**Product**
An indoor delivery robot for hospitals. It drives itself and carries small goods in one locked compartment.

**Who needs it and why**
Nurses and porters lose hours walking medicines, samples and meals between wards. The robot brings them to the ward, where the recipient identifies himself and takes the goods out.

**Load and access**
- 10 kg payload; a box of 200 x 200 x 200 mm fits
- Opening between 500 and 950 mm above the floor
- Opens by itself within 3 s; presses a trapped hand with at most 50 N
- Locked, it resists a 100 N pull
- A 0.5 litre spill stays inside; wiped out in place

**Travel**
- At least 1 m/s, 5 hours on a charge
- 5 degree ramps, 15 mm sills
- Stays put on a ramp with the power off
- Finds its own way, and stops for people and before stairs

**Size**
- Turns on the spot within a 600 mm circle, for 700 mm doorways
- At most 1,100 mm high and 60 kg empty

**Safety and service**
- Emergency stop that works without software; button for a 22 mm panel hole (IEC 60947-5-1)
- Without power, staff can push the robot away and open the compartment with a key
- Outside wiped daily with disinfectant

**Charging dock (existing)**
- Two sprung contacts on the centre line, 105 mm (minus) and 135 mm (plus) above the floor, 5 A
- Parking error: 30 mm sideways, 4 mm in height

**Volume and cost**
- 1,000 a year
- Works cost about 4,000 euros; tooling paid back within two years

**Maker**
A sheet-metal and plastics shop with small machine tools. It has no welding bay, and assembles with hand tools.

**Design reasoning**

**What the floor asks for**

I take 50 kg empty and 60 kg loaded. On a 5 degree ramp the weight pulls back with 60 x 9.81 x sin 5° = 51 N, and rolling resistance at 2% adds 12 N. On two driven wheels of 165 mm that is 63 x 0.0825 / 2 = 2.6 N m each. At 1.2 m/s the wheels turn at 140 rpm.

The robot must turn about its own middle, so the driven wheels stand on the centre line, 370 mm apart. One castor at one end would leave the other end unsupported, so there are castors at both ends. Six wheels on a rigid plate would lift the driven pair in any hollow, so I spring the driven wheels.

The battery wants the low middle of the base. Between its tray and each tyre 88 mm remain, too little for an in-line gearmotor of this power. Hub motors need little of that room. I buy ones of 5 N m rated torque with a spring-applied 6 N m brake inside. Two brakes give 12 / 0.0825 = 145 N against the ramp's 51 N.

**Keeping the driven wheels down**

Each wheel sits on a milled 6061 arm that trails 105 mm behind a pivot only 44 mm above the floor. A newton of pull or braking therefore shifts the wheel's load by 44 / 105 = 0.42 N. A pivot at axle height would nearly double that. The spring, 3.2 mm wire at about 20.6 N/mm, is squeezed 8.8 mm at rest. It gives 181 N, or 86 N at the wheel; with the wheel's and arm's own weight that makes about 129 N. Climbing takes a friction of about 0.24. Rubber buffers end the travel at 15 mm up and down.

The castors must swivel inside the skirt, so they stand only 116 and 136 mm apart across the robot. Sideways steadiness has to come from the wide driven wheels, and separate springs would let the body roll. A 10 mm anti-roll bar joins the arms. One wheel at full bump twists it by 8.4 degrees: at most 80,000 x 982 / 274 x 0.147 = 42 N m, or about 215 MPa, which hardened rod takes.

The lowest fixed parts are two skids at 17 mm, bent down from the chassis. They clear a 15 mm sill and catch a robot that is tilted. A 50 mm castor wheel standing against such a sill needs a push of 2.3 times its load, so sills have to be taken with a run-up.

**A door that stays inside the skin**

A hinged door would sweep nearly 300 mm of corridor and meet the person standing there. A drawer with 10 kg pulled out to 350 mm from the axis has a tipping moment of 98 x 0.196 = 19 N m about the castors, against 490 x 0.154 = 75 N m of righting moment. That would take a quarter of a margin that is thin already.

So the door is a curved panel of 186.5 mm radius that turns 102 degrees about the robot's vertical axis and parks beside the bin. The price is bin width: tub and posts must stay inside the door's path. The tub is still 234 mm wide at its narrow back.

The panel is PC-ABS, screwed at its hidden foot to a steel carrier below the bin. The carrier's hub turns on two 6001 bearings round a fixed king pin, which also props the bin's deck. Bearings 22 mm apart can't hold a door over 330 mm tall upright, so a rail under its upper lip runs between pairs of acetal rollers with 0.3 mm of play a side.

A 30 rpm gearmotor drives the hub by a 16 to 48 tooth belt. At 50 degrees a second the door opens in 2.0 s. The motor's current limit caps the door's torque at 5.5 N m, which is 5.5 / 0.1865 = 29 N at the panel. Belt pull would bend the motor's short shaft, so a small bracket carries a bush above the pulley. Locking is left to a solenoid bolt beside the carrier: 100 N on the door is 100 x 186.5 / 142 = 131 N on a bolt rated for 1,000 N.

**A frame without welding**

The chassis is a 6 mm steel plate, laser-cut, with its skids bent from the same sheet. Four slotted aluminium posts rise from it to the door deck, and four more stand outside the bin. Screws into their tapped ends replace a welded frame. The low decks are steel and the upper ones aluminium, which saves mass where it would raise the centre of gravity. Bent brackets stand on the chassis and set the lower deck's height without measuring.

**Skin and cost**

Tooling must pay back over 2,000 robots. The four large shells are therefore vacuum-formed from ABS and trimmed, instead of being moulded. Splitting them at the sides lets each half come straight off its tool. The smaller pieces need pegs, bosses or crisp edges, so they are moulded: top cap, door, bib, cheeks and the black surround that ties the front together. The bin is moulded too, because it is too deep to form. A strip bonded across its mouth stands 20 to 25 mm above the floor and holds back about 1.4 litres on the level.

**Power, sensing and cables**

A 25.6 V, 20 Ah lithium iron phosphate pack holds 512 Wh; at 90 W it lasts 5.7 h. Nickel-plated copper strips of 80 x 12 mm face the dock's contacts.

A laser scanner looks out through a slot on the leading side, and a depth camera sits higher up. The recipient uses a 7 inch touch panel in the sloping top. Two laser rangers watch the floor 610 mm ahead of the castors. The stop button drops two relays in series with no firmware between, and the wheel brakes close.

The loom climbs behind the bin through grommets in 30 mm holes, clear of door and carrier. Cables from the service panel lift the brakes by a T-handle and draw the door's bolt by a key.

**Assembly and service**

The order is chassis with wheels, lower posts and deck, battery, computer and service panel. Then come the door drive as a tested unit, bin, top deck, door, cap and shells. Once the hatch is off, the rear shell comes off with eight screws. With the shells and skirts off, the plugs drawn and two screws out, the battery tray slides out on the door side.

**Check against the brief**

The model below still lacks the wider base, the door side's sensors, the door's lower current limit and the fillet at the bin's lip that I ask for here; all four must be in before it is released.

- *Payload and box:* met. There is 234 mm of width, 235 mm of height above the lip, and 247 mm of depth for a 200 mm wide box. The 10 kg load the bin's two pads with only 98 / 25,200 = 0.004 N/mm2.
- *Opening height:* met, 619 to 857 mm.
- *Door:* 2.0 s, met. The 29 N is a static figure, and the pinch is to be tested; the closing edge has a soft lip but no sensor of its own. At the rail, 110 mm from the axis, the same torque presses with 5.5 / 0.11 = 50 N, which leaves no margin: the current limit must come down before release.
- *100 N pull when locked:* met at the bolt; the whole door is to be tested.
- *Spill:* met on the level, and on a 5 degree ramp with the door downhill. There a lip that ends level with the sill would hold back only about 0.4 litre, so it stands 5 mm above the sill: over some 440 cm2 of wetted floor that adds 0.5 x 440 = 220 cm3, which makes 0.62 litre. The corner between floor and lip is square, and harder to wipe than the rest; it needs a fillet, and wiping in place is to be tried.
- *Speed and running time:* met with a new pack, 1.2 m/s and 5.7 h at 90 W. Five hours take 450 / 512 = 88% of its capacity, so the 90 W must be measured, and a larger pack chosen if ageing eats that margin.
- *Ramps and parking:* met on dry floors, with 2.6 of the motors' 5 N m, 145 N of braking against 51 N, and a friction of 0.24. Wet floors are to be tested.
- *15 mm sills:* forward with a run-up, to be tested. In reverse I expect to miss it, so routes must cross sills forward. Larger castors would help, but they swivel wider and narrow the base; can the buyer accept forward only? In a 15 mm hollow a driven wheel's load falls below 60 N.
- *Stairs:* to be tested. Braking unloads the trailing wheels; at a friction of 0.6 the tyres hold 124 N, so the robot stops in 0.35 m plus 0.12 m of delay. That is inside 0.61 m on the level, and inside the 0.61 - 0.04 = 0.57 m that the wider base leaves, but not down a 5 degree ramp, where only (124 - 51) / 60 = 1.2 m/s2 of braking is left. On mapped ramps the controller must therefore hold the robot to 1.0 m/s, which takes 0.41 m plus 0.10 m of delay.
- *People and navigation:* to be tested forward, missed in reverse. The door side has no sensors, so the robot may reverse only over floor that it has just crossed. Someone may have stepped there since, so that side needs a bumper and ultrasonic sensors too. Their bracket, their cables and their inputs on the controller board have still to be worked out. The controller must hold reversing to 0.3 m/s, at which the robot stops in 0.02 m plus 0.03 m of delay.
- *Size and mass:* met as drawn, with a turning circle of about 516 mm over the bumper and 970 mm of height. The wider base makes that circle 516 + 80 = 596 mm, only 2 mm inside the limit all round, so it must be measured on a turning robot. The 50 kg is an estimate to be weighed.
- *Emergency stop, hand release and key:* provided, to be tested. The button's panel hole is 22.3 mm, as IEC 60947-5-1 asks.
- *Dock:* met in position. The strips reach 40 mm to each side and 6 mm up and down. They lie 7 mm behind the bumper's face, so the dock's contacts must stand out further than that. The buyer has yet to confirm that they do; if not, the contact block must come forward. The AWG18 leads carry the 5 A.
- *Disinfectant:* to be tested on the ABS and polycarbonate.
- *Cost:* not costed. Formed shells, bought hub motors and castors, and a screwed frame serve it, but works cost and tooling payback must be worked out from quotes.

The weakest point is a push high up. At 900 mm, 490 x 0.151 / 0.9 = 82 N from the door side topples the robot if its castors point inward and its mass is centred. A push aslant needs less, and a castor pair lifts well before either. It is no support for a person, and a wider base would cost clearance in doorways. Even so, castors, driven wheels and skirt must go 40 mm further out, which gives 490 x 0.191 / 0.9 = 104 N in a 596 mm circle. The light band above the skirt must stay where it is, or it hides the floor from the laser rangers. The arms, the anti-roll bar, the dock's contacts and the skirt's joint with the band all change with the base, and have still to be laid out. Push tests from every side must then show whether it needs low ballast too.

design.py (build123d, millimetres) builds the pieces and their assembly, and ends with product, the parts list, where each made piece names the folder of its shop programs. Its other words: bodies: what moves as one, the first standing still; joins: how the copies of a body hold; joints: a tree, each at 0 in the pose drawn; holds_by: the pair that keeps a setting, or hand, or load; stops: copies that meet at the end of a range; couples: gears, screws, belts and cables; rolls: how it runs on the floor; springs: their two ends; cables: drawn only; order: each copy with the way it comes from, and how far; show: about six seconds of the product at work; along: threaded on before the wire is fixed; bends: pressed aside as the other moves; in_place: wound, tied or threaded where it sits; carries: the load of its use; yearly: how many are made in a year; spec: the ratings, loads, sizes and flows of such a product; turn: leaves its place by turning; drives: what moves each axis; tools: tool points with their payload; harnesses: wires and cables with their ends, holds and runs, cut to length. Part 1 of 4:

FILE: design.py
"""Round hospital delivery robot: two sprung hub wheels, four castors, and one bin behind a door that turns inside the shell.

The door side is the front (-y); the robot travels with its far side, which has the sensors, ahead. Azimuths run from the front toward +x.
Shells, decks and their brackets have their origin on the robot's axis, at the floor.
"""
import functools
import math

from build123d import *


# Skin: outlines as (radius, height)
WALL = 3
BOND = 0.15  # glue line
SEAM = 0.8
SKIRT_LOW = [(228, 40), (237, 56), (243, 84), (247.5, 118), (250, 152)]
SKIRT_HIGH = [(250, 152), (248.5, 182), (246, 210)]
BODY = [(242, 238), (229, 317), (219, 397), (212, 490), (209, 600), (209.5, 735), (211, 870)]
SKIRT_Z0, SKIRT_Z1, BODY_Z0, BODY_Z1 = SKIRT_LOW[0][1], SKIRT_HIGH[-1][1], BODY[0][1], BODY[-1][1]
SILL_Z = 614
RECESS_R = 195
# The bevel round the shield: (height, y on the centre line, change of y at BEVEL_X from it)
BEVEL = [(220, -305, -30), (345, -226, -30), (392, -197, -29), (450, -167, -24), (520, -147, -13), (614, -134, -2), (700, -127, 0), (800, -123, 0), (900, -122, 0)]
BEVEL_X, BEVEL_BLEND = 150, 12
# Half outlines seen from the front, as (x, height)
HORN_Z = 800  # where the surround meets the cap
SHIELD = [(0, 396), (44, 408), (83, 448), (117, 520), (137, SILL_Z), (143, 700), (146, 780), (150, 815), (159, 836), (174, 850), (192, 866)]
BIB = [(0, 402), (41, 413), (77, 451), (107, 521), (122, SILL_Z)]
SURROUND = [(0, 378), (52, 392), (97, 440), (133, 516), (154, SILL_Z), (160, 700), (163, HORN_Z - SEAM)]
DOORWAY_X = (131, 141)  # at the sill and under the cap
CRESCENT = [(-110, 380), (110, 380), (110, 424), (52, 456), (-52, 456), (-110, 424)]
CRESCENT_R = 28
INSERT_W, INSERT_Z0, INSERT_Z1, INSERT_T = 30, 405, 770, 2
INSERT_AZIMUTHS = (-85.6, 85.6)  # each insert ends at the side seam, so that the rear shell comes straight off
TAPE, TAPE_W, TAPE_L = 0.8, 25, 345  # holds each insert to the front shells
LAP_W, LAP_T, SHELL_LAP_Z, SKIRT_LAP_Z = 30, 1.5, (245, 840), (48, 200)  # strips behind the side seams
SEAL_W, SEAL_T, SEAL_DROP, CHEEK_SEAL_Y = 10, 5, 2, -105  # the cap squeezes this foam by a third against rear shell and cheeks
WIPER_FOOT, WIPER_RISE, WIPER_T, WIPER_LAP, WIPER_HALF = 6, 5, 0.8, 0.2, 45  # two lips shut the door's slot in the sill; their half length is in degrees
PEG_D, PEG_PLAY, PEG_GRIP = 2.5, 0.5, 2.5  # the mouldings of the shield are pegged to the surround
PEGS = {"bib": [(-70, 520), (70, 520)], "crescent": [(-25, 435), (25, 435)], "cheek": [(148, 640), (155, 770)]}  # as (x, height)
BAND_R0, BAND_R1, BAND_Z0, BAND_Z1 = 246, 243, SKIRT_Z1 + 0.5, BODY_Z0 - 0.5
BAND_RIB_R, BAND_RIB_Z, BAND_IN_R, BAND_SCREW_R, BAND_EARS = 226, 215, 212, 197, (-60, -22, 22, 60)
FINGER_W, FINGER_T, FINGER_Z, FINGER_AZIMUTHS = 8, 1.8, 204, (-80, -50, -22, 22, 50, 80)  # back the skirts' upper edges
SKIRT_BOSS_R, SKIRT_BOSSES, BOSS_W, BOSS_PAD = 218, (-62, -33, 33, 62, 120, 147, 213, 240), 40, 4.2  # bonded bosses
UPPER_BOSS_R, UPPER_BOSSES = 177, (-72, 72)

# Top cap
CAP_Z, CAP_SLOPE, CAP_EDGE, CAP_DRAFT = 929, 12, 15, 1
# Half of its plan: (x, y, width of the round edge)
CAP_PLAN = [(0, -120, 8), (42, -113, 8), (70, -100, 8), (90, -94, 8), (109, -101, 9), (127, -112, 10), (146, -117, 11), (166, -110.5, 14), (184.5, -85.5, 18), (202.5, -22, 22), (196.5, 53, 22), (166.5, 116.5, 22), (116.5, 166.5, 20), (52.5, 196, 20), (0, 203, 20)]
CAP_HEM = [(-105, HORN_Z), (-70, 828), (0, 855)]  # its lower edge as (y, height)
DISH_R, DISH_FLAT, DISH_DEPTH, DISH_RISE, DISH_SLOPE = 190, 135, 7, 14, 11
FRAME_W, FRAME_FRONT, FRAME_BACK_R, FRAME_DRAFT, FRAME_EDGE, FRAME_BLEND = 208, 63, 188, 14, 4, 6  # it runs back into the cap's rim
SCREEN_W, SCREEN_L, SCREEN_Y, SCREEN_Z, SCREEN_SLOPE = 156, 88, 93, 953, 10
GLASS_DROP, GLASS_GAP = 0.3, 1.5  # the cover glass stands in the frame's window, with a joint of sealant all round
CAP_LUG_AZIMUTHS, CAP_LUG_W, CAP_LUG_H, CAP_PAD_W, CAP_PAD_T, CAP_SCREW_Z = (105, 153, -153, -105), 30, 15, 10, 5.6, 848  # take the rear shell's upper screws

# Door
DOOR_R, DOOR_Z0, DOOR_Z1, DOME_R, DOME_SLOPE, DOOR_LIP_R, DOOR_GAP = 186.5, 550, 887, 55, 3, 112, 2
DOOR_HALF, DOOR_TRAVEL = 53, 102  # degrees
DOOR_BOSS_X, DOOR_BOSS_Y, DOOR_BOSS_Z = (-70, -50, 50, 70), -158, 559
DOOR_BOSS_D, DOOR_BOSS_BORE = 14, 9
RAIL_R, RAIL_Z, RAIL_H = DOOR_LIP_R - BOND, 878.8, 12  # hangs from the door's lip, between pairs of rollers
DOOR_EDGE_W, DOOR_EDGE_R, DOOR_EDGE_Z = 8, 130, 600  # soft lip on the closing edge

# Far side
SLOT_X, SLOT_Z = 220, 275  # scanner slot
HATCH_W, HATCH_H, HATCH_Z, HATCH_LAP, HATCH_RIM, HATCH_SPRUE_Z = 124, 180, 425, 8, 2.5, 418
WINDOW_W, WINDOW_H, WINDOW_Z = 104, 38, 602  # camera window
GRILLE_X, GRILLE_PITCH, GRILLE_COUNT, GRILLE_D = 83, 8.5, 5, 6
REAR_SCREW_AZIMUTHS, REAR_SCREW_Z, REAR_HOLE, TAB_GAP = (130, -130), (298, 520), 5.5, 0.2
BLOCK_W, BLOCK_H, BLOCK_Y, BLOCK_Z, BLOCK_SCREW_X = 100, 54, 249, 120, 60
STRIP_L, STRIP_W, STRIP_T, STRIP_PITCH, STRIP_STUD_X = 80, 12, 1.5, 30, 28  # mate with the dock's two sprung contacts
NUT_M3_H, RING_T = 2.4, 0.8  # each ring terminal lies between two nuts, clear of the plastic
BUMPER_Z0, BUMPER_Z1, BUMPER_T, BUMPER_X, BUMPER_LEAD = 66, 88, 14, 230, (110, 81)  # stands 7 ahead of the skirt
SONAR_X, SONAR_Y, SONAR_Z, SONAR_D, SONAR_L = 48, 243, 178, 18, 45
STOP_Y, STOP_Z, STOP_FLAT, STOP_HOLE = 202.8, 912, 22, 22.3  # IEC 60947-5-1 panel hole

# Running gear
WHEEL_D, WHEEL_W, TRACK = 165, 45, 370
RIM_D, STATOR_D, STATOR_W, AXLE_D, AXLE_FLATS = 130, 104, 26, 16, 14
LEVER_X, LEVER_W, LEVER_T, LEVER_L = 157, 12, 6, 60  # hand release of each brake
AXLE_Z = WHEEL_D / 2
CASTOR_D, CASTOR_W, CASTOR_H, CASTOR_TRAIL = 50, 20, 70, 18
CASTOR_PLATE, CASTOR_HOLES, CASTOR_T, CASTOR_HUB, CASTOR_AXLE, CASTOR_RACE, CASTOR_RACE_H = 60, 48, 2, 25, 6, 40, 8
CASTORS = [(-58, -172), (58, -172), (-68, 169), (68, 169)]  # as far out as they can swivel inside the skirt
SKID_W, SKID_Y, SKID_Z, SKID_BEND_R = 70, 219, 17, 8  # they clear a 15 mm sill, and catch a robot that is tilted
# The arms trail from low pivots, so that pulling and braking shift little of the wheels' load
ARM_X, ARM_W, ARM_H, ARM_RUN, PIVOT_Z, ARM_NOSE, ARM_LUG, ARM_SWING = 137, 30, 22, 105, 44, 50, 48, 8.4
LUG_END, CLAMP_SEAT = ARM_RUN + ARM_LUG / 2, AXLE_Z + AXLE_D / 2 - PIVOT_Z
LUG_TOP = CLAMP_SEAT - 0.5
PIN_D, PIN_L, BUSH_D, FORK_GAP, FORK_W, FORK_T, FORK_SCREW_Y, FORK_PIN_Y = 10, 50, 12, 33, 60, 5, 12, 23
FORK_PIN_D, FORK_PIN_L, FORK_PIN_WALL, FORK_PIN_SLOT = 3, 10, 0.6, 0.36  # ISO 8752
CLAMP_T, CLAMP_SCREW_Y, BUFFER_Y, BUFFER_D, BUFFER_H, BUMP_H = 8, 14, 39, 15, 8, 30
SPRING_Y, SPRING_D, SPRING_WIRE, SPRING_COILS, SPRING_FREE, SPRING_FITTED, SPRING_SEAT = 50, 25, 3.2, 5, 47.4, 38.6, 2  # the drive wheels carry 54% of the empty weight
SPRING_Z = PIVOT_Z + ARM_H / 2 - SPRING_SEAT
CUP_D, CUP_BORE, CUP_FLOOR, CUP_FLANGE_D, CUP_FLANGE_T, CUP_PLAY = 32, 27, 6, 38, 2, 0.3
CUP_MOUTH_D, CUP_MOUTH_L = 30, 12  # the spring leans as the arm swings
CUP_GROOVE_D, CUP_GROOVE_W, CUP_CLIP_T = 30.3, 1.6, 1.5  # DIN 471
BAR_D, BAR_BEND_R, BAR_OUT, BAR_IN, BAR_KEEP, BAR_KEEP_D = 10, 20, 25, 46, 39, 6  # the anti-roll bar's legs turn in the ends of the arms
BAR_DROP = 8  # below the pivots, so that the bar stays clear of the chassis at full bump
LUG_FOOT = -ARM_H / 2 - BAR_DROP
BAR_BUSH, BAR_BORE, BAR_BUSH_L, BAR_BUSH_PRESS = (18, 15), (13.2, 10.2), 30, 0.08  # oblong: a leg bears up and down, and its splay and spacing are free

# Frame: the undersides of its plates
THIN, DECK_T, TOP_DECK_T, CHASSIS_T = 2, 3, 5, 6
CHASSIS_Z, LOWER_DECK_Z, DOOR_DECK_Z, BIN_DECK_Z, TOP_DECK_Z = CASTOR_H, BAND_Z1 - WALL - DECK_T, 535, 584, 866
CHASSIS_R, LOWER_DECK_R, DOOR_DECK_R, BIN_DECK_R, TOP_DECK_R = 233, 221, 186, 174, 163
CHASSIS_TOP, TOP_DECK_TOP = CHASSIS_Z + CHASSIS_T, TOP_DECK_Z + TOP_DECK_T
LOWER_DECK_TOP, DOOR_DECK_TOP, BIN_DECK_TOP = (z + DECK_T for z in (LOWER_DECK_Z, DOOR_DECK_Z, BIN_DECK_Z))
POST, LOWER_POST, UPPER_POST, TAP_DEPTH = 20, (95, 95), (135, 60), 15  # profile 20 with slot 6
POST_SLOT = [(3.1, 10), (3.1, 8.2), (5.5, 8.2), (5.5, 6.7), (3.4, 4.6)]  # half of one slot
BRACKET_HOLE = 18  # from the corner of a deck bracket
DRIVER_D = 12  # holes through which a driver reaches a screw
CLINCH = {4: 5.4, 5: 6.4}  # holes for clinch nuts
CLEAR = {3: 3.4, 4: 4.5, 5: 5.5, 6: 6.6}  # ISO 273, medium

# Door drive
PILLAR_D, PILLAR_R, PILLAR_L, SLEEVE_D = 12, 158, BIN_DECK_Z - DOOR_DECK_TOP, 20
KING_D, KING_HEAD_D, BEARING_D, BEARING_W = 12, 17, 28, 8  # bearings 6001
SPACER_H = 6  # with the spacer drawn out, the belt passes under the king pin
HUB_D, HUB_Z, HUB_FLANGE_D, HUB_SCREW_R = 36, DOOR_DECK_TOP + SPACER_H, 60, 24
CARRIER_Z, CARRIER_HALF = 574, 30
BEARING_SPACER_L, BEARING_SPACER_BORE = CARRIER_Z - HUB_Z - 2 * BEARING_W, 12.2  # between the inner rings
BELT_PITCH, BELT_W, BELT_TEETH, BELT_CENTRES, DOOR_TEETH, MOTOR_TEETH = 5, 15, 80, 117.2, 48, 16  # HTD 5M
PULLEY_Z, PULLEY_HUB, PULLEY_HUB_D, PULLEY_FLANGE, PULLEY_FACE = 539.5, 8, 17, 1.5, 17
PULLEY_L = PULLEY_HUB + 2 * PULLEY_FLANGE + PULLEY_FACE
GEARBOX_HOLES = [(35, -15), (35, 15), (-13, -15), (-13, 15)]
SHAFT_D, SHAFT_L, BELT_SLACKEN, BELT_TIGHTEN = 8, 15, 8, 2
STEADY_X, STEADY_Z, STEADY_BUSH_D, STEADY_PIN_L = -21.5, 34, 10, 22  # the bearing above the motor's pulley, from the gearbox's face
SWITCH_R, SWITCH_D, SWITCH_L, SWITCH_GAP = 100, 8, 55, 2
ROLLER_D, ROLLER_H, ROLLER_PIN, ROLLER_WASHER, ROLLER_GAP, ROLLER_AZIMUTHS = 16, 12, 8, 1, 0.3, (-30, 25, 80, 135)
LOCK_R, LOCK_D, LOCK_L, LOCK_NOSE_D, LOCK_NOSE_L = 142, 26, 46, 16, 36  # its bolt stands beside the carrier's edge and takes a shove on the door
BOLT_W, BOLT_T, BOLT_L, BOLT_OUT, BOLT_STROKE, BOLT_GAP = 10, 8, 34, 9, 8, 1

# Bin
BIN_X, BIN_MOUTH_X, BIN_BACK, BIN_Z0, BIN_Z1, BIN_CORNER, BIN_DRAFT = 123, 146, 103, 593, 860, 14, 1
BIN_Y = -UPPER_POST[1] - POST / 2
BIN_SCREW_Z, BIN_PAD_Y = (650, 810), (-45, 48)
BIN_LIP_R, BIN_LIP_Z, BIN_LIP_TOP, BIN_LIP_HALF = 181, 589, SILL_Z + 5, 57.5  # closes the floor's front edge, and holds a spill on a ramp too

# Units and their brackets
BATTERY = (140, 244.4, 122.4)  # on its side, so that its tray slides out under the light band
TRAY_W, TRAY_PLAY, TRAY_EAR, TRAY_FOOT, TRAY_SIDE = 154, 1, (93, -119), (54, 129), 176
TRAY_STUD_D, TRAY_STUD_H, TRAY_STUD_THREAD = 7, 4, 7  # its far end slides under the heads of two DIN 923 screws
STRAP_W, STRAP_SCREW_Y, PAD_T, FOAM_FITTED = 40, 138, 4, 0.7
BATTERY_Z = CHASSIS_TOP + DECK_T
TRAY_Y = BATTERY[1] / 2 + TRAY_PLAY + DECK_T
STRAP_Z = BATTERY_Z + BATTERY[2] + FOAM_FITTED * PAD_T
DRIVE, DRIVE_Z, DRIVE_BASE, DRIVE_SCREW = (150, 97, 31), 140, 4.5, (69, 38)
COMPUTER, COMPUTER_Z, COMPUTER_SCREW_Z = (160, 120, 45), 410, 45
SCANNER_W, SCANNER_H, SCANNER_Y, SCANNER_Z, SCANNER_SCREW_X = 50, 70, 180, 210, 44
HOOD_Z, HOOD_R, HOOD_EDGE, HOOD_SCREW = 282, 222, [(30, 150), (196, 69)], (16, 133)
LINER_END, LINER_GAP, LINER_DRAFT, LINER_COLLAR_H, LINER_NOTCH = (240, 88), 1, 0.6, 4.5, (40, 248)  # the liner shuts the scanner's slot off from the inside
PANEL_W, PANEL_Y, PANEL_SCREW, FAN, FAN_T, FAN_BORE, FAN_Z, CONTROL_X, CONTROL_Z = 136, 188, (45, 172), 60, 15, 57, 462, 24, 385
PANEL_HEAD_Z, RESET_Z, RESET_DEPTH = 521, 353, 33
RELEASE_X, RELEASE_Z, RELEASE_DEPTH, RELEASE_STROKE, HANDLE_W, HANDLE_D, HANDLE_OUT, KEY_LOCK_L = 30, 419, 55, 15, 38, 9, 25, 32
BOWDEN_D, BOWDEN_HOLE, BOWDEN_AT = 4, 9, (168, 50)
DOCK_W, DOCK_Y, DOCK_TOP, DOCK_SCREW = 140, 222, 198, (62, 205)
# The cliff sensors look out through the scanner's slot, at the floor 0.6 m ahead of the castors
CLIFF_ROOT, CLIFF_UP, CLIFF_TILT, CLIFF_D, CLIFF_L, CLIFF_NOSE, CLIFF_SLIT, CLIFF_SLIT_Y = (130, 90), 24, 25, 18, 55, 12, (36, 11), 153
CAMERA, CAMERA_Y, CAMERA_TILT, CAMERA_UP, CAMERA_SCREW_X = (90, 25, 25), 149, 20, 26, 22.5
SPEAKER, SPEAKER_T, SPEAKER_CUT, SPEAKER_HOLES, SPEAKER_X, SPEAKER_Y, SPEAKER_Z = 40, 0.8, 37, 33, 78, 137, 620
DISPLAY, DISPLAY_SCREW, DISPLAY_LEG_Y, DISPLAY_FOOT, GASKET_T = (172, 104, 16), (45, 16), 52, (45, 35), 5
CAP_HOOK, HOOK_D, HOOK_L, HOOK_NECK, HOOK_SLIDE, CAP_POST, CAP_POST_D, CAP_POST_L = (70, -45), 12, 30, 6, 7.5, (45, 172), 16, 80
BOARD_T, BOARD_LIFT, BOARD_INSET = 1.6, 7, 4.5
POWER_BOARD, POWER_BOARD_AT, FUSE_POST = (160, 110), (-92, -16), (-5, 31)
CONTROLLER, CONTROLLER_AT = (100, 80), (95, -22)
DOOR_BOARD, DOOR_BOARD_AT = (76, 54), (0, 62)
GROMMET_D, TIE_MOUNT, TIE_MOUNT_H = 30, 19, 5
LOWER_GROMMETS, LOOM_AT = [(-45, -141), (45, -141), (-135, 62), (135, 62)], (0, 123)


# ---------------------------------------------------------------- the skin's bodies
UP = (Align.CENTER, Align.CENTER, Align.MIN)
DOWN = (Align.CENTER, Align.CENTER, Align.MAX)
FAR = 300  # beyond the skin
SHOULDER_PLANE = Plane(Pos(0, 0, BODY_Z1) * Rot(CAP_SLOPE, 0, 0))


def sin(degrees):
    return math.sin(math.radians(degrees))


def cos(degrees):
    return math.cos(math.radians(degrees))


def tan(degrees):
    return math.tan(math.radians(degrees))


def block(x0, x1, y0, y1, z0, z1, mode=Mode.ADD):
    """A box between its faces, as a feature of the part being built."""
    with Locations(((x0 + x1) / 2, (y0 + y1) / 2, (z0 + z1) / 2)):
        Box(abs(x1 - x0), abs(y1 - y0), abs(z1 - z0), mode=mode)


def polar(radius, azimuth, z):
    return (radius * sin(azimuth), -radius * cos(azimuth), z)


def pair(x, y):
    return [(-x, y), (x, y)]


def four(x, y):
    return pair(x, -y) + pair(x, y)


def inset(outline, depth):
    """A (radius, height) outline moved inward by depth, measured square to it."""
    near = [(outline[max(k - 1, 0)], outline[min(k + 1, len(outline) - 1)]) for k in range(len(outline))]
    return [(r - depth * round(math.hypot(1, (b[0] - a[0]) / (b[1] - a[1])), 2), z) for (r, z), (a, b) in zip(outline, near)]


def curve_through(outline):
    run = [sum(math.dist(a, b) for a, b in zip(outline, outline[1:k + 1])) / FAR for k in range(len(outline))]
    return Edge.make_spline([Vector(point) for point in outline], parameters=run)


def round_body(outlines, depth, past):
    """The solid inside these outlines, less depth, run on by past at both ends."""
    with BuildPart() as body:
        with BuildSketch(Plane.YZ):
            with BuildLine():
                curves = [curve_through(inset(outline, depth)) for outline in outlines]
                add(curves)
                low, high = curves[0] @ 0 - (curves[0] % 0) * past, curves[-1] @ 1 + (curves[-1] % 1) * past
                Polyline(curves[-1] @ 1, high, (0, high.Y), (0, low.Y), low, curves[0] @ 0)
            make_face()
        revolve(axis=Axis.Z)
    return body.part.rotate(Axis.Z, 90)


@functools.cache
def skirt_body(depth):
    return round_body([SKIRT_LOW, SKIRT_HIGH], depth, max(8 + depth, 1))


@functools.cache
def plain_body(depth):
    return round_body([BODY], depth, 8 + depth)


def bevel_section(k, depth):
    """All that lies in front of the bevel at its row k."""
    (z, y, rise), a, b = BEVEL[k], BEVEL[max(k - 1, 0)], BEVEL[min(k + 1, len(BEVEL) - 1)]
    x = min(max(z - SHIELD[0][1] + 30, 0), BEVEL_X)
    lean = (b[1] - a[1] + (b[2] - a[2]) * (x / BEVEL_X) ** 2) / (b[0] - a[0])
    y += depth * math.hypot(1, lean, 2 * rise * x / BEVEL_X**2)
    end = rise * (FAR / BEVEL_X) ** 2
    with BuildSketch(Plane.XY.offset(z)) as section:
        with BuildLine():
            Bezier((-FAR, y + end), (0, y - end), (FAR, y + end))
            Polyline((FAR, y + end), (FAR, -2 * FAR), (-FAR, -2 * FAR), (-FAR, y + end))
        make_face()
    return section.face().moved(Pos(0, 0, z))


@functools.cache
def front_body(depth):
    """The body with the shield's recess and its bevel."""
    with BuildPart() as scoop:
        loft([bevel_section(k, depth) for k in range(len(BEVEL))])
        Cylinder(RECESS_R - depth, 1000, rotation=(0, 0, 90), align=UP, mode=Mode.SUBTRACT)
    with BuildPart() as body:
        add(plain_body(depth))
        add(scoop.part, mode=Mode.SUBTRACT)
        split(bisect_by=SHOULDER_PLANE.offset(2 + depth), keep=Keep.BOTTOM)
        flank = body.faces().filter_by(GeomType.REVOLUTION).edges()
        fillet([edge for edge in body.faces().filter_by(GeomType.BSPLINE).edges() if any(edge.is_same(other) for other in flank)], BEVEL_BLEND - depth)
    return body.part


@functools.cache
def layer(body, outer, inner):
    """The wall of a body between two depths."""
    with BuildPart() as wall:
        add(body(outer))
        add(body(inner), mode=Mode.SUBTRACT)
    return wall.part


def shield_prism(half):
    """A U-shaped outline, drawn out from the middle through the front."""
    with BuildPart() as prism:
        with BuildSketch(Plane.XZ):
            with BuildLine():
                curve = Spline(*[(-x, z) for x, z in half[:0:-1]], *half)
                Line(curve @ 1, curve @ 0)
            make_face()
        extrude(amount=FAR)
    return prism.part


def crescent_prism(grow):
    with BuildPart() as prism:
        with BuildSketch(Plane.XZ) as outline:
            Polygon(*[(x, z + grow) for x, z in CRESCENT], align=None)
            fillet(outline.vertices().group_by(Axis.Y)[-1], CRESCENT_R)
        extrude(amount=FAR)
    return prism.part


def rear_prism(width, height, z, radius):
    """A rounded window on the centre line, drawn out through the far side."""
    with BuildPart() as prism:
        with BuildSketch(Plane.XZ):
            with Locations((0, z)):
                RectangleRounded(width, height, radius)
        extrude(amount=-FAR)
    return prism.part


@functools.cache
def door_body(depth):
    """What the door's outer face sweeps, less depth."""
    r, low, high = DOOR_R - depth, DOOR_Z0 - 10 - depth, DOOR_Z1 - depth
    with BuildPart() as body:
        with BuildSketch(Plane.YZ) as half:
            Polygon((0, low), (r, low), (r, high), (0, high + r * tan(DOME_SLOPE)), align=None)
            fillet(half.vertices().group_by(Axis.X)[-1].sort_by(Axis.Y)[-1], DOME_R - depth)
        revolve(axis=Axis.Z)
    return body.part


DISH_PLACE = Pos(0, 0, CAP_Z - DISH_DEPTH) * Rot(DISH_SLOPE, 0, 0)
SCREEN_PLACE = Pos(0, SCREEN_Y, SCREEN_Z) * Rot(SCREEN_SLOPE, 0, 0)
STOP_PLACE = Pos(0, STOP_Y, STOP_Z) * Rot(CAP_DRAFT - 90, 0, 0)


def cap_section(depth, angle, drop=0):
    """The cap's plan at an angle up its round edge, or drop below that edge."""
    half = [(-x, y, edge) for x, y, edge in CAP_PLAN[:-1]] + CAP_PLAN[:0:-1]
    ring, points, run = [Vector(x, y) for x, y, _ in half], [], [0]
    for k, (p, (_, _, edge)) in enumerate(zip(ring, half)):
        ahead = ring[(k + 1) % len(ring)] - p
        along = (ahead.normalized() + (p - ring[k - 1]).normalized()).normalized()
        q = p + Vector(along.Y, -along.X) * (edge - (edge - depth) * cos(angle) - drop * tan(CAP_DRAFT))
        points.append(Vector(q.X, q.Y, CAP_Z + q.Y * tan(CAP_SLOPE) - CAP_EDGE + (CAP_EDGE - depth) * sin(angle) - drop))
        run.append(run[-1] + ahead.length)
    return Face(Wire([Edge.make_spline(points, periodic=True, parameters=run)]))


@functools.cache
def cap_body(depth):
    """The cap as a solid, less depth: drafted side, round edge, dish and raised screen frame."""
    with BuildPart() as dish:
        with BuildSketch(Plane.YZ):
            with BuildLine():
                bank = TangentArc((DISH_FLAT, -depth), (DISH_R, DISH_RISE - depth), tangent=(1, 0))
                Polyline(bank @ 1, (0, DISH_RISE - depth), (0, -depth), bank @ 0)
            make_face()
        revolve(axis=Axis.Z)
    with BuildPart() as frame:
        for down in (depth, 20):
            grow = down * tan(FRAME_DRAFT) - depth
            with BuildSketch(Plane.XY.offset(-down)) as outline:
                with Locations((0, -FRAME_FRONT - grow)):
                    Rectangle(FRAME_W + 2 * grow, FAR, align=(Align.CENTER, Align.MIN))
                with Locations((0, -SCREEN_Y)):
                    Circle(FRAME_BACK_R + grow, mode=Mode.INTERSECT)
                fillet(outline.vertices(), 14 + grow)
        loft(ruled=True)
        fillet(frame.edges().group_by(Axis.Z)[-1], FRAME_EDGE - depth)
        floor = Plane(SCREEN_PLACE.inverse() * DISH_PLACE).offset(-depth - 0.05)
        with BuildSketch(floor):  # the frame blends into the dish's floor
            Rectangle(FRAME_W + 6 * FRAME_BLEND, FAR, align=(Align.CENTER, Align.MIN))
            Circle(FRAME_BACK_R + 14 - depth / 2, mode=Mode.INTERSECT)
        extrude(amount=-20, taper=2 * DISH_SLOPE)
        fillet(frame.faces().filter_by(floor).sort_by(Axis.Z)[-1].inner_wires()[0].edges(), FRAME_BLEND + depth)
    with BuildPart() as body:
        loft([cap_section(depth, 2, 150 + depth), cap_section(depth, 2)], ruled=True)
        loft([cap_section(depth, angle) for angle in (2, 15, 30, 45, 60, 75, 88)])
        add(DISH_PLACE * dish.part, mode=Mode.SUBTRACT)
        add(SCREEN_PLACE * frame.part)
        with Locations(STOP_PLACE * Pos(0, STOP_FLAT + depth, -depth)):  # flat for the stop button
            Box(100, FAR, 20, align=(Align.CENTER, Align.MAX, Align.MIN), mode=Mode.SUBTRACT)
    return body.part


def under_hem(lift):
    """All that lies below the cap's lower edge."""
    hem = [(-FAR, CAP_HEM[0][1]), *CAP_HEM, (FAR, CAP_HEM[-1][1])]
    with BuildPart() as under:
        with BuildSketch(Plane.YZ):
            Polygon((-FAR, DOOR_Z0), (FAR, DOOR_Z0), *[(y, z + lift) for y, z in hem[::-1]], align=None)
        extrude(amount=FAR, both=True)
    return under.part


def body_at(z):
    """The body's radius at a height, and the angle by which it leans in there."""
    outline = curve_through(BODY)
    point = outline.find_intersection_points(Axis((0, z, 0), (1, 0, 0)))[0]
    return point.X, math.degrees(math.asin(-outline.tangent_at(point).X))


# ---------------------------------------------------------------- places
FLIP, TO_FRONT, TO_REAR = Rot(180, 0, 0), Rot(90, 0, 0), Rot(-90, 0, 0)
TOP, BOTTOM, FRONT, REAR, LEFT, RIGHT = (0, 0, 1), (0, 0, -1), (0, -1, 0), (0, 1, 0), (-1, 0, 0), (1, 0, 0)
SIDES = (-1, 1)


def above(points, z):
    return [Pos(x, y, z) for x, y, *_ in points]


def below(points, z):
    return [Pos(x, y, z) * FLIP for x, y, *_ in points]


def on(places, points, z=0, turn=Rot()):
    """The same points on each of several places."""
    return [place * Pos(x, y, z) * turn for place in places for x, y in points]


def board_holes(size):
    return four(size[0] / 2 - BOARD_INSET, size[1] / 2 - BOARD_INSET) + ([FUSE_POST] if size == POWER_BOARD else [])


def on_post(k, side, z, along):
    return f"Lower post-{k}", Plane(Vector(*four(*LOWER_POST)[k - 1], z) + Vector(side) * POST / 2, along, side)


def on_bracket(k, side, z, along):
    return f"Deck bracket-{k}", on_post(k, side, z, along)[1].offset(DECK_T)


def on_bin(x, z, along=TOP):
    return "Bin-1", Plane((x, BIN_BACK, z), along, REAR)


def rear_screws(z, azimuths=REAR_SCREW_AZIMUTHS):
    radius, lean = body_at(z)
    return [Rot(0, 0, azimuth) * Pos(0, -radius, z) * Rot(90 - lean, 0, 0) for azimuth in azimuths]


PIVOTS = [Pos(side * ARM_X, ARM_RUN, PIVOT_Z) * Rot(0, 0, 180) for side in SIDES]
WHEELS = [Pos(side * TRACK / 2, 0, AXLE_Z) * Rot(0, 0, 90 - side * 90) * Rot(0, 90, 0) for side in SIDES]
CASTOR_PLACES = [Pos(x, y, CHASSIS_Z) * Rot(0, 0, -90) for x, y in CASTORS]
CASTOR_PLATES = [place * Rot(0, 0, 45 if place.position.Y < 0 else 0) for place in CASTOR_PLACES]  # the near ones stand askew, to clear the skid
SPRINGS = pair(ARM_X, ARM_RUN - SPRING_Y)
BAR_SOCKETS = [pivot * Pos(0, LUG_END, -BAR_DROP) * TO_REAR for pivot in PIVOTS]
BAR_Y, BAR_Z = ARM_RUN - LUG_END - BAR_OUT, PIVOT_Z - BAR_DROP
CLIFF_ROOTS = [place * Rot(0, 0, 180) for place in above(pair(*CLIFF_ROOT), HOOD_Z)]
CLIFFS = [root * Pos(0, 0, 2 * THIN) * Rot(90 + CLIFF_TILT, 0, 0) * Pos(0, CLIFF_UP, -2 * THIN) for root in CLIFF_ROOTS]
DECK_BRACKETS = [Pos(x + math.copysign(POST / 2, x), y, LOWER_DECK_Z) * Rot(0, 0, 0 if x > 0 else 180) for x, y in four(*LOWER_POST)]
STOP_ANGLE = CARRIER_HALF + math.degrees(math.asin(SLEEVE_D / 2 / PILLAR_R))
PILLARS = [polar(PILLAR_R, azimuth, DOOR_DECK_TOP) for azimuth in (-STOP_ANGLE, DOOR_TRAVEL + STOP_ANGLE, DOOR_TRAVEL / 2 - 180)]
SWITCHES = [Pos(polar(SWITCH_R, azimuth, CARRIER_Z - SWITCH_GAP)) for azimuth in (2 - CARRIER_HALF, DOOR_TRAVEL + CARRIER_HALF - 2)]
ROLLERS = [polar(RAIL_R - WALL / 2 + side * (WALL / 2 + ROLLER_GAP + ROLLER_D / 2), azimuth, TOP_DECK_TOP) for side in SIDES for azimuth in ROLLER_AZIMUTHS]
LOCK_PLACE = Rot(0, 0, CARRIER_HALF) * Pos(BOLT_GAP + BOLT_T / 2, -LOCK_R, DOOR_DECK_Z)
HUB_SCREWS = [polar(HUB_SCREW_R, 45 + 90 * k, 0)[:2] for k in range(4)]
BEARINGS = [Pos(0, 0, HUB_Z), Pos(0, 0, CARRIER_Z - BEARING_W)]
SONARS = [Pos(side * SONAR_X, SONAR_Y, SONAR_Z) * TO_REAR for side in SIDES]
STRIPS = [Pos(0, BLOCK_Y, BLOCK_Z + side * STRIP_PITCH / 2) * TO_REAR for side in SIDES]
SPEAKERS = [Pos(side * SPEAKER_X, SPEAKER_Y + DECK_T, SPEAKER_Z) * TO_REAR for side in SIDES]
GEARBOX_PLACE = Pos(-BELT_CENTRES, 0, DOOR_DECK_Z)
MOTOR_PULLEY_PLACE = Pos(-BELT_CENTRES, 0, PULLEY_Z) * Rot(0, 0, 180)
DRIVE_PLACE = Pos(0, -TRAY_Y, DRIVE_Z) * TO_FRONT
COMPUTER_PLACE = Pos(0, -LOWER_POST[1] - POST / 2, COMPUTER_Z) * TO_FRONT
SCANNER_PLACE = Pos(0, SCANNER_Y, SCANNER_Z)
FAN_PLACE = Pos(0, PANEL_Y - THIN, FAN_Z) * TO_FRONT
MAIN_SWITCH_PLACE, SOCKET_PLACE = Pos(-CONTROL_X, PANEL_Y, CONTROL_Z) * TO_REAR, Pos(CONTROL_X, PANEL_Y - THIN, CONTROL_Z) * TO_REAR
RESET_PLACE = Pos(0, PANEL_Y, RESET_Z) * TO_REAR
RELEASE_PLACE, KEY_LOCK_PLACE = (Pos(side * RELEASE_X, PANEL_Y, RELEASE_Z) * TO_REAR for side in SIDES)
CAMERA_TAB = Pos(0, CAMERA_Y, BIN_DECK_TOP + DECK_T) * Rot(90 - CAMERA_TILT, 0, 0) * Pos(0, CAMERA_UP, -2 * DECK_T)
DISPLAY_DEPTH = WALL + FOAM_FITTED * GASKET_T + DISPLAY[2]
DISPLAY_PLACE = SCREEN_PLACE * Pos(0, 0, -DISPLAY_DEPTH)
POWER_BOARD_PLACE = Pos(*POWER_BOARD_AT, LOWER_DECK_TOP + BOARD_LIFT)
CONTROLLER_PLACE = Pos(*CONTROLLER_AT, LOWER_DECK_TOP + BOARD_LIFT)
DOOR_BOARD_PLACE = Pos(*DOOR_BOARD_AT, DOOR_DECK_Z - BOARD_LIFT) * FLIP
LOWER_BOARD_HOLES = on([POWER_BOARD_PLACE], board_holes(POWER_BOARD)) + on([CONTROLLER_PLACE], board_holes(CONTROLLER))
DOOR_BOARD_HOLES = on([DOOR_BOARD_PLACE], board_holes(DOOR_BOARD))
FAN_HOLES = four(25, 25)
SCANNER_HOLES = [(-20, -20), (20, 20)]
CENTRE = [(0, 0)]
SLOT_NUTS = {
    "deck brackets": [place * Pos(0, 0, -BRACKET_HOLE) * Rot(0, 90, 0) * Rot(0, 0, 90) for place in DECK_BRACKETS],
    "computer": on([COMPUTER_PLACE], four(LOWER_POST[0], COMPUTER_SCREW_Z)),
    "bin": [Pos(side * UPPER_POST[0], BIN_Y, z) * TO_FRONT for z in BIN_SCREW_Z for side in SIDES],
}

# Small parts by what they fasten. Each comes in along its own z.
SPOTS = {
    "Screw M6x8": {"castors": on(CASTOR_PLATES, four(CASTOR_HOLES / 2, CASTOR_HOLES / 2), -CASTOR_T, FLIP)},
    "Screw M6x16": {
        "left clamp": on(PIVOTS[:1], [(0, ARM_RUN + side * CLAMP_SCREW_Y) for side in SIDES], CLAMP_SEAT + CLAMP_T),
        "right clamp": on(PIVOTS[1:], [(0, ARM_RUN + side * CLAMP_SCREW_Y) for side in SIDES], CLAMP_SEAT + CLAMP_T),
        "lower posts": below(four(*LOWER_POST), CHASSIS_Z),
        "door deck": above(four(*LOWER_POST), DOOR_DECK_TOP),
        "pillars": below(PILLARS, DOOR_DECK_Z),
        "king pin": below(CENTRE, DOOR_DECK_Z),
        "bin deck": above(CENTRE + PILLARS, BIN_DECK_TOP),
        "upper posts": below(four(*UPPER_POST), BIN_DECK_Z),
        "top deck": above(four(*UPPER_POST), TOP_DECK_TOP),
        "cap": below(pair(*CAP_POST), TOP_DECK_Z),
    },
    "Screw M5x12": {"pivot brackets": on(PIVOTS, [(0, side * FORK_SCREW_Y) for side in SIDES], CHASSIS_TOP - PIVOT_Z)},
    "Screw M5x8": {
        "tray": above(pair(*TRAY_EAR), BATTERY_Z),
        "lower deck": on(DECK_BRACKETS, [(BRACKET_HOLE, 0)], DECK_T),
        **{use: on(places, CENTRE, DECK_T) for use, places in SLOT_NUTS.items()},
    },
    "Screw M4x8": {
        "strap": above([(0, side * STRAP_SCREW_Y) for side in SIDES], STRAP_Z + THIN),
        "dock bracket": above(pair(*DOCK_SCREW), CHASSIS_TOP + THIN),
        "contact block": [Pos(side * BLOCK_SCREW_X, DOCK_Y + WALL, BLOCK_Z) * TO_REAR for side in SIDES],
        "front skirt": below([polar(SKIRT_BOSS_R, azimuth, 0) for azimuth in SKIRT_BOSSES[:4]], CHASSIS_Z - WALL),
        "rear skirt": below([polar(SKIRT_BOSS_R, azimuth, 0) for azimuth in SKIRT_BOSSES[4:]], CHASSIS_Z - WALL),
        "light band": above([polar(BAND_SCREW_R, azimuth, 0) for azimuth in BAND_EARS[1:3]], BAND_Z1),
        "scanner bracket": above(pair(SCANNER_SCREW_X, SCANNER_Y), LOWER_DECK_TOP),
        "hood": above(pair(*HOOD_SCREW), LOWER_DECK_TOP + THIN),
        "panel foot": above(pair(*PANEL_SCREW), HOOD_Z + 2 * THIN),
        "panel head": [Pos(side * PANEL_SCREW[0], PANEL_Y, PANEL_HEAD_Z) * TO_REAR for side in SIDES],
        "door motor": on([GEARBOX_PLACE], GEARBOX_HOLES[:2], DECK_T),
        "door": [Pos(x, DOOR_BOSS_Y - WALL, DOOR_BOSS_Z) * TO_FRONT for x in DOOR_BOSS_X],
        **{f"{hand} bar": on([pivot], [(0, LUG_END - BAR_KEEP)], LUG_FOOT, FLIP) for hand, pivot in zip(("left", "right"), PIVOTS)},
        "upper bosses": above([polar(UPPER_BOSS_R, azimuth, 0) for azimuth in UPPER_BOSSES], DOOR_DECK_TOP + WALL),
        "rear shell, low": rear_screws(REAR_SCREW_Z[0]),
        "rear shell, top": rear_screws(CAP_SCREW_Z, CAP_LUG_AZIMUTHS),
        "hatch": on([Pos(0, PANEL_Y + WALL, HATCH_Z) * TO_REAR], four(HATCH_W / 2 - 17, HATCH_H / 2 - 17)),
    },
    "Screw M4x10": {"rear shell, high": rear_screws(REAR_SCREW_Z[1]), "pulley bracket": on([GEARBOX_PLACE], GEARBOX_HOLES[2:], 2 * DECK_T)},
    "Screw M4x12": {
        "lower bosses": above([polar(BAND_SCREW_R, azimuth, 0) for azimuth in BAND_EARS[::3]], BAND_Z1 + WALL),
        "screen bracket": above(pair(*DISPLAY_FOOT), TOP_DECK_TOP + DECK_T),
        "slot liner": above([polar(BAND_SCREW_R, 180 + azimuth, 0) for azimuth in BAND_EARS], BAND_Z1 + WALL),
    },
    "Screw M4x16": {"carrier": above(HUB_SCREWS, CARRIER_Z + DECK_T)},
    "Screw M3x6": {
        "lower boards": on(LOWER_BOARD_HOLES, CENTRE, BOARD_T),
        "door board": on(DOOR_BOARD_HOLES, CENTRE, BOARD_T),
        "scanner": on([SCANNER_PLACE], SCANNER_HOLES, -THIN, FLIP),
        "camera": on([CAMERA_TAB], pair(CAMERA_SCREW_X, 0), DECK_T),
        "speakers": on(SPEAKERS, four(SPEAKER_HOLES / 2, SPEAKER_HOLES / 2), SPEAKER_T),
        "touch panel": on([DISPLAY_PLACE], four(*DISPLAY_SCREW), -DECK_T, FLIP),
    },
    "Slot nut": SLOT_NUTS,
    "Clinch nut M5": {"rollers": below(ROLLERS, TOP_DECK_Z), "deck brackets": on(DECK_BRACKETS, [(BRACKET_HOLE, 0)], -DECK_T, FLIP)},
    "Board standoff": {"lower boards": on(LOWER_BOARD_HOLES, CENTRE, -BOARD_LIFT - DECK_T), "door board": on(DOOR_BOARD_HOLES, CENTRE, -BOARD_LIFT - DECK_T)},
    "Insert M4": {"cap": below(pair(*CAP_HOOK), TOP_DECK_TOP + HOOK_L) + below(pair(*CAP_POST), TOP_DECK_TOP + CAP_POST_L),
                  "lugs": on(rear_screws(CAP_SCREW_Z, CAP_LUG_AZIMUTHS), CENTRE, -WALL - TAB_GAP)},
    "Strip stud": {"strips": on(STRIPS, pair(STRIP_STUD_X, 0), STRIP_T, FLIP)},
    "Nut M3": {"strips": on(STRIPS, pair(STRIP_STUD_X, 0), -WALL, FLIP),
               "terminals": [spot for side, ring in zip(SIDES, (RING_T, 0)) for spot in on(STRIPS, [(side * STRIP_STUD_X, 0)], -WALL - NUT_M3_H - ring, FLIP)]},
    "Drive stud": {"servo drive": on([DRIVE_PLACE], four(*DRIVE_SCREW), -DECK_T)},
    "Fan stud": {"fan": on([FAN_PLACE], FAN_HOLES, -THIN)},
    "Lock nut M4": {"servo drive": on([DRIVE_PLACE], four(*DRIVE_SCREW), DRIVE_BASE), "fan": on([FAN_PLACE], FAN_HOLES, FAN_T)},
    "Tray stud": {"tray": above(pair(*TRAY_FOOT), CHASSIS_TOP)},
    "Cup clip": {"cups": above(SPRINGS, CHASSIS_TOP + CUP_PLAY)},
    "Bracket pin": {"pivot brackets": on(PIVOTS, [(0, side * FORK_PIN_Y) for side in SIDES], CHASSIS_Z - FORK_T + FORK_PIN_L - PIVOT_Z)},
    "Washer M5": {"rollers": above(ROLLERS, TOP_DECK_TOP)},
    "Roller screw": {"rollers": above(ROLLERS, TOP_DECK_TOP + ROLLER_WASHER)},
    "Buffer": {"arms": on(PIVOTS, [(0, -BUFFER_Y)], CHASSIS_Z - PIVOT_Z, FLIP)},
    "Bump buffer": {"cups": below(SPRINGS, SPRING_Z + SPRING_FITTED)},
    "Pivot bush": {name: [pivot * Rot(0, side * 90, 0) * Pos(0, 0, ARM_W / 2) for side in SIDES] for name, pivot in zip(("left", "right"), PIVOTS)},
    "Pin clip": {"pins": [pivot * Rot(0, side * 90, 0) * Pos(0, 0, FORK_GAP / 2 + FORK_T + 0.3) * Rot(0, 0, 90 - side * 90) for pivot in PIVOTS for side in SIDES]},
    "Set screw": {"motor pulley": [MOTOR_PULLEY_PLACE * Rot(0, 0, turn) * Pos(top, 0, PULLEY_HUB / 2) * Rot(0, 90, 0) for turn, top in ((0, 7), (90, 8))]},
    "Switch nut": {"over": on(SWITCHES, CENTRE, DOOR_DECK_TOP + SWITCH_GAP - CARRIER_Z), "under": on(SWITCHES, CENTRE, DOOR_DECK_Z + SWITCH_GAP - CARRIER_Z, FLIP)},
    "Sensor nut": {"over": on(SONARS, CENTRE, DOCK_Y - SONAR_Y), "under": on(SONARS, CENTRE, DOCK_Y - THIN - SONAR_Y, FLIP),
                   "cliff, over": on(CLIFFS, CENTRE, THIN), "cliff, under": on(CLIFFS, CENTRE, 0, FLIP)},
    "Grommet": {"lower deck": above(LOWER_GROMMETS, LOWER_DECK_Z), "door deck": above([LOOM_AT], DOOR_DECK_Z), "bin deck": above([LOOM_AT], BIN_DECK_Z)},
    "Top grommet": {"top deck": above([LOOM_AT], TOP_DECK_Z)},
    "Small grommet": {"lower deck": above(pair(*BOWDEN_AT), LOWER_DECK_Z)},
    "Aerial": {"computer": on([COMPUTER_PLACE], [(-55, 0), (0, 0), (55, 0)], DECK_T)},
}
# M4 threads in thin sheet are clinch nuts: by sheet and use, the grip between the screw's head and its nut.
CLINCHED = {
    "Battery tray": {"strap": THIN + DECK_T},
    "Dock bracket": {"contact block": WALL + THIN},
    "Lower deck": {"light band": WALL + DECK_T, "lower bosses": 2 * WALL + DECK_T, "slot liner": 2 * WALL + DECK_T, "hood": THIN + DECK_T},
    "Scanner bracket": {"scanner bracket": DECK_T + THIN},
    "Scanner hood": {"panel foot": 2 * THIN, "rear shell, low": WALL + TAB_GAP + THIN},
    "Service panel": {"hatch": WALL + THIN},
    "Door carrier": {"door": WALL + DECK_T},
    "Door deck": {"panel head": THIN + DECK_T, "upper bosses": WALL + DECK_T, "rear shell, high": WALL + TAB_GAP + DECK_T},
    "Top deck": {"screen bracket": DECK_T + TOP_DECK_T},
}
M4_SCREWS = {use: spots for piece, uses in SPOTS.items() if piece.startswith("Screw M4") for use, spots in uses.items()}
SPOTS["Clinch nut M4"] = {use: on(M4_SCREWS[use], CENTRE, -grip, FLIP) for uses in CLINCHED.values() for use, grip in uses.items()}
REAR_SHELL_SCREWS = [spot for level in ("low", "high", "top") for spot in M4_SCREWS[f"rear shell, {level}"]]

# Cable tie mounts: what each sticks to, and its place, with x along the cable
TIE_MOUNTS = {
    "left motor": on_bracket(1, LEFT, 165, FRONT), "right motor": on_bracket(2, RIGHT, 165, FRONT), "drive power": on_post(1, FRONT, 290, RIGHT), "drive data": on_post(2, LEFT, 275, FRONT),
    "dock": on_bracket(3, LEFT, 135, REAR), "sensors": on_post(4, REAR, 175, RIGHT),
    "light": ("Lower deck-1", Plane((182, 12, LOWER_DECK_Z), RIGHT, BOTTOM)), "shut switch": ("Door deck-1", Plane((35, -25, DOOR_DECK_Z), FRONT, BOTTOM)),
    **{f"{name} {level}": on_bin(x, z) for name, x in (("head", -22), ("screen", 0), ("speakers", 22)) for level, z in (("low", 695), ("high", 790))}, "camera": on_bin(-45, 660, RIGHT),
    **{name: ("Navigation computer-1", Plane((COMPUTER_PLACE * Pos(x, 0, -COMPUTER[2])).position, RIGHT, REAR)) for name, x in (("cliff", 65), ("left cliff", -65))},
    "stop": on_bin(-70, 820), "lock": ("Door deck-1", Plane((68, -20, DOOR_DECK_Z), FRONT, BOTTOM)),
}

# Sockets of the bought units: the plug that each takes, and its mouth on the unit, with z outward
MOUTHS = {"RJ45": (11.9, 6.9, 13), "USB-A": (13.1, 5.7, 12), "USB-C": (8.4, 2.6, 6.5), "XT60": (15.6, 8.2, 8), "Mini-Fit 2x5": (22.4, 9.8, 9), "JST XH 2": (7.5, 5.9, 5), "JST XH 3": (10, 5.9, 5),
          "JST XH 4": (12.5, 5.9, 5), "JST PH 4": (10, 4.7, 4.5), "pluggable 3.81 2": (8.6, 7.3, 6), "pluggable 3.81 3": (12.4, 7.3, 6)}
TO_LEFT, TO_RIGHT = (Rot(0, side * 90, 0) * Rot(0, 0, 90) for side in SIDES)
DRIVE_POWER_WAY, DRIVE_DATA_WAY, LEFT_WAY, RIGHT_WAY = LOWER_GROMMETS

SOCKETS = {
    "Battery": (Pos(0, 0, BATTERY_Z), {"power": ("XT60", Pos(-BATTERY[0] / 2, LEFT_WAY[1], 94) * TO_LEFT), "data": ("JST XH 3", Pos(BATTERY[0] / 2, RIGHT_WAY[1], 94) * TO_RIGHT)}),
    "Servo drive": (DRIVE_PLACE, {
        **{use: (kind, Pos(x, DRIVE[1] / 2, -y - TRAY_Y) * TO_REAR) for use, kind, (x, y) in (("power", "XT60", DRIVE_POWER_WAY), ("data", "JST XH 4", DRIVE_DATA_WAY))},
        **{use: ("Mini-Fit 2x5", Pos(side * (DRIVE[0] / 2 - 13), 15, 22) * turn) for use, side, turn in (("left", -1, TO_LEFT), ("right", 1, TO_RIGHT))}}),
    "Navigation computer": (COMPUTER_PLACE, {use: (kind, Pos(x, y, -COMPUTER[2]) * FLIP) for use, kind, x, y in (
        ("power", "pluggable 3.81 2", -40, -40), ("scanner", "RJ45", 9, -40), ("bus", "pluggable 3.81 3", 55, -40), ("screen", "RJ45", 9, 40), ("camera", "USB-A", 40, 40))}),
    "Laser scanner": (SCANNER_PLACE, {use: (kind, Pos(x, -SCANNER_W / 2, 48) * TO_FRONT) for use, kind, x in (("power", "JST XH 2", -10), ("data", "RJ45", 9))}),
    "Touch panel": (DISPLAY_PLACE, {use: (kind, Pos(x, 42, 0) * FLIP) for use, kind, x in (("power", "JST XH 2", -25), ("data", "RJ45", 2), ("speakers", "JST PH 4", 28))}),
    "Depth camera": (CAMERA_TAB, {"data": ("USB-C", Pos(-CAMERA[0] / 2, 0, -CAMERA[2] / 2) * TO_LEFT)}),
}


def every(piece):
    return [spot for spots in SPOTS[piece].values() for spot in spots]


# ---------------------------------------------------------------- features
def pierce(places, diameter, reach=10):
    """A hole along each place's axis."""
    with Locations(*places):
        Cylinder(diameter / 2, 2 * reach, mode=Mode.SUBTRACT)


def screw_holes(clear=(), tapped=()):
    """Clearance holes and tapped holes for the screws of these uses."""
    for piece, uses in SPOTS.items():
        for use in [use for use in uses if piece.startswith("Screw M") and use in (*clear, *tapped)]:
            size = int(piece[len("Screw M")])
            pierce(uses[use], CLEAR[size] if use in clear else size)


def clinch_holes(*uses):
    pierce([spot for use in uses for spot in SPOTS["Clinch nut M4"][use]], CLINCH[4], 5)


def socket_mouths(piece):
    for kind, place in SOCKETS[piece][1].values():
        with Locations(place):
            Box(*MOUTHS[kind], align=DOWN, mode=Mode.SUBTRACT)
        if kind == "XT60":
            with Locations(*on([place], pair(3.6, 0), -1)):  # contacts
                Cylinder(2.15, 7, align=DOWN)


def tab_outline(width, length, corner):
    with BuildSketch() as outline:
        Rectangle(width, length, align=(Align.CENTER, Align.MIN))
        if corner:
            fillet(outline.vertices().group_by(Axis.Y)[-1], corner)
    return outline.sketch


def flange(root, t, width, length, angle, corner=3, stub=0, relief=0, radius=None):
    """A flange with an inside radius of t, if none is given. root lies on the sheet's underside where the bend starts, and its y points outward.

    stub fills the sheet up to the root, relief clears it beside and beyond. Gives the like place at the flange's end."""
    if relief:
        with Locations(root * Pos(0, -relief, 0)):
            Box(width + 2 * relief, FAR, t, align=(Align.CENTER, Align.MIN, Align.MIN), mode=Mode.SUBTRACT)
    if stub or relief:
        with Locations(root):
            Box(width, stub or relief, t, align=(Align.CENTER, Align.MAX, Align.MIN))
    centre = t + (radius or t) if angle > 0 else -(radius or t)
    section = Pos(0, 0, t / 2) * Face.make_rect(width, t, Plane.XZ)
    add(root * Solid.revolve(section, abs(angle), Axis((0, 0, centre), (math.copysign(1, angle), 0, 0))))
    leg = root * Pos(0, 0, centre) * Rot(angle, 0, 0) * Pos(0, 0, -centre)
    extrude(leg * tab_outline(width, length, corner), amount=t)
    return leg * Pos(0, length, 0)


def shell_tabs(z, t, screw_z):
    """Two tabs that lie against the inside of the rear shell."""
    radius, lean = body_at(screw_z)
    up = screw_z > z
    rise = screw_z - (z + 2 * t if up else z - t)
    root = radius + rise * tan(lean) - (WALL + TAB_GAP + 2 * t) / cos(lean)
    for azimuth in REAR_SCREW_AZIMUTHS:
        flange(Pos(polar(root, azimuth, z)) * Rot(0, 0, azimuth + 180), t, 16, abs(rise) + 8, lean + (90 if up else -90), stub=25)


def drafted_box(plane, width, length, radius, height, draft):
    """A rounded box that narrows along the plane's normal."""
    with BuildPart() as box:
        with BuildSketch(plane):
            RectangleRounded(width, length, radius)
        extrude(amount=height, taper=draft)
    return box.part


def insert_bosses(places, length, within):
    """Drafted bosses for M4 heat-set inserts, which run into the wall of a body."""
    with BuildPart() as bosses:
        with Locations(*places):
            Cone(4.6 + length * tan(1), 4.6, length, align=DOWN)
        add(within, mode=Mode.INTERSECT)
        with Locations(*places):
            Cylinder(2.5, 8, align=DOWN, mode=Mode.SUBTRACT)
            Cone(2.45 - length * tan(0.6), 2.45, length, align=DOWN, mode=Mode.SUBTRACT)  # cored down to the wall
    return bosses.part


def pegs(body, points):
    """Pegs on the back of a moulding, along the way it is drawn."""
    with BuildPart() as pins:
        with BuildSketch(Plane.XZ):
            with Locations(*points):
                Circle(PEG_D / 2)
        extrude(amount=FAR)
        add(body(WALL / 3), mode=Mode.INTERSECT)
        add(body(WALL + PEG_GRIP), mode=Mode.SUBTRACT)
    return pins.part


def blind_taps(places):
    """M6 threads in the ends of a turned piece, with the drill's depth and point."""
    with Locations(*places):
        Cylinder(3, TAP_DEPTH, align=DOWN, mode=Mode.SUBTRACT)
        Cylinder(2.5, TAP_DEPTH + 4, align=DOWN, mode=Mode.SUBTRACT)
        with Locations((0, 0, -TAP_DEPTH - 4)):
            Cone(0, 2.5, 2.5 / tan(59), align=DOWN, mode=Mode.SUBTRACT)


# ---------------------------------------------------------------- formed shells
def make_front_skirt():
    with BuildPart() as skirt:
        add(layer(skirt_body, 0, WALL))
        block(-FAR, FAR, -FAR, -SEAM / 2, SKIRT_Z0, SKIRT_Z1, Mode.INTERSECT)
    return skirt.part


def rear_skirt_openings():
    """In x and height."""
    with BuildSketch() as openings:
        with Locations((0, BLOCK_Z)):
            RectangleRounded(BLOCK_W + 3, BLOCK_H + 3, 7)
        with Locations(*pair(SONAR_X, SONAR_Z)):
            Circle(SONAR_D / 2 + 1.5)
        with Locations(BUMPER_LEAD):
            Circle(5)
    return openings.sketch


def make_rear_skirt():
    with BuildPart() as skirt:
        add(layer(skirt_body, 0, WALL))
        block(-FAR, FAR, SEAM / 2, FAR, SKIRT_Z0, SKIRT_Z1, Mode.INTERSECT)
        extrude(Plane.XZ * rear_skirt_openings(), amount=-FAR, mode=Mode.SUBTRACT)
    return skirt.part


def make_front_shell():
    with BuildPart() as shell:
        add(layer(front_body, 0, WALL))
        block(-FAR, FAR, -FAR, -SEAM / 2, BODY_Z0, SILL_Z - SEAM, Mode.INTERSECT)
        add(shield_prism(SHIELD), mode=Mode.SUBTRACT)
    return shell.part


def rear_shell_openings():
    """In x and height: scanner slot, hatch, camera window and two speaker grilles."""
    with BuildSketch() as openings:
        with Locations((0, SLOT_Z - 30)):
            RectangleRounded(2 * SLOT_X, 60, 9)
        with Locations((0, HATCH_Z)):
            RectangleRounded(HATCH_W + 2, HATCH_H + 2, 15)
        with Locations((0, WINDOW_Z)):
            RectangleRounded(WINDOW_W + 1, WINDOW_H + 1, 12.5)
        with Locations(*pair(GRILLE_X, SPEAKER_Z)):
            with GridLocations(GRILLE_PITCH, GRILLE_PITCH, GRILLE_COUNT, GRILLE_COUNT):
                Circle(GRILLE_D / 2)
    return openings.sketch


def make_rear_shell():
    with BuildPart() as shell:
        add(layer(plain_body, 0, WALL))
        block(-FAR, FAR, SEAM / 2, FAR, BODY_Z0, BODY_Z1, Mode.INTERSECT)
        extrude(Plane.XZ * rear_shell_openings(), amount=-FAR, mode=Mode.SUBTRACT)
        pierce(REAR_SHELL_SCREWS, REAR_HOLE)
    return shell.part


# ---------------------------------------------------------------- mouldings
def make_right_cheek():
    with BuildPart() as cheek:
        add(layer(front_body, 0, WALL))
        block(0, FAR, -FAR, -SEAM / 2, SILL_Z, BODY_Z1, Mode.INTERSECT)
        split(bisect_by=SHOULDER_PLANE, keep=Keep.BOTTOM)
        add(shield_prism(SHIELD), mode=Mode.SUBTRACT)
        add(pegs(front_body, PEGS["cheek"]))
    return cheek.part


def make_left_cheek():
    with BuildPart() as cheek:
        mirror(make_right_cheek(), about=Plane.YZ)
    return cheek.part


@functools.cache
def recess_body(depth):
    with BuildPart() as body:
        Cylinder(RECESS_R - depth, BODY_Z1, rotation=(0, 0, 90), align=UP)
    return body.part


def make_bib():
    with BuildPart() as bib:
        add(layer(recess_body, 0, WALL))
        add(shield_prism(BIB), mode=Mode.INTERSECT)
        add(crescent_prism(SEAM), mode=Mode.SUBTRACT)
        add(pegs(recess_body, PEGS["bib"]))
    return bib.part


def make_crescent_cover():
    with BuildPart() as cover:
        add(layer(recess_body, 0, WALL))
        add(shield_prism(BIB), mode=Mode.INTERSECT)
        add(crescent_prism(0), mode=Mode.INTERSECT)
        add(pegs(recess_body, PEGS["crescent"]))
    return cover.part


def make_door_surround():
    with BuildPart() as surround:
        add(layer(front_body, WALL + BOND, 2 * WALL + BOND))
        add(shield_prism(SURROUND), mode=Mode.INTERSECT)
        with BuildSketch(Plane.XZ):  # doorway and peg holes
            Polygon(*pair(DOORWAY_X[0], SILL_Z), *pair(DOORWAY_X[1], HORN_Z)[::-1], align=None)
            with Locations(*PEGS["bib"], *PEGS["crescent"], *[point for peg in PEGS["cheek"] for point in pair(*peg)]):
                Circle((PEG_D + PEG_PLAY) / 2)
        extrude(amount=FAR, mode=Mode.SUBTRACT)
    return surround.part
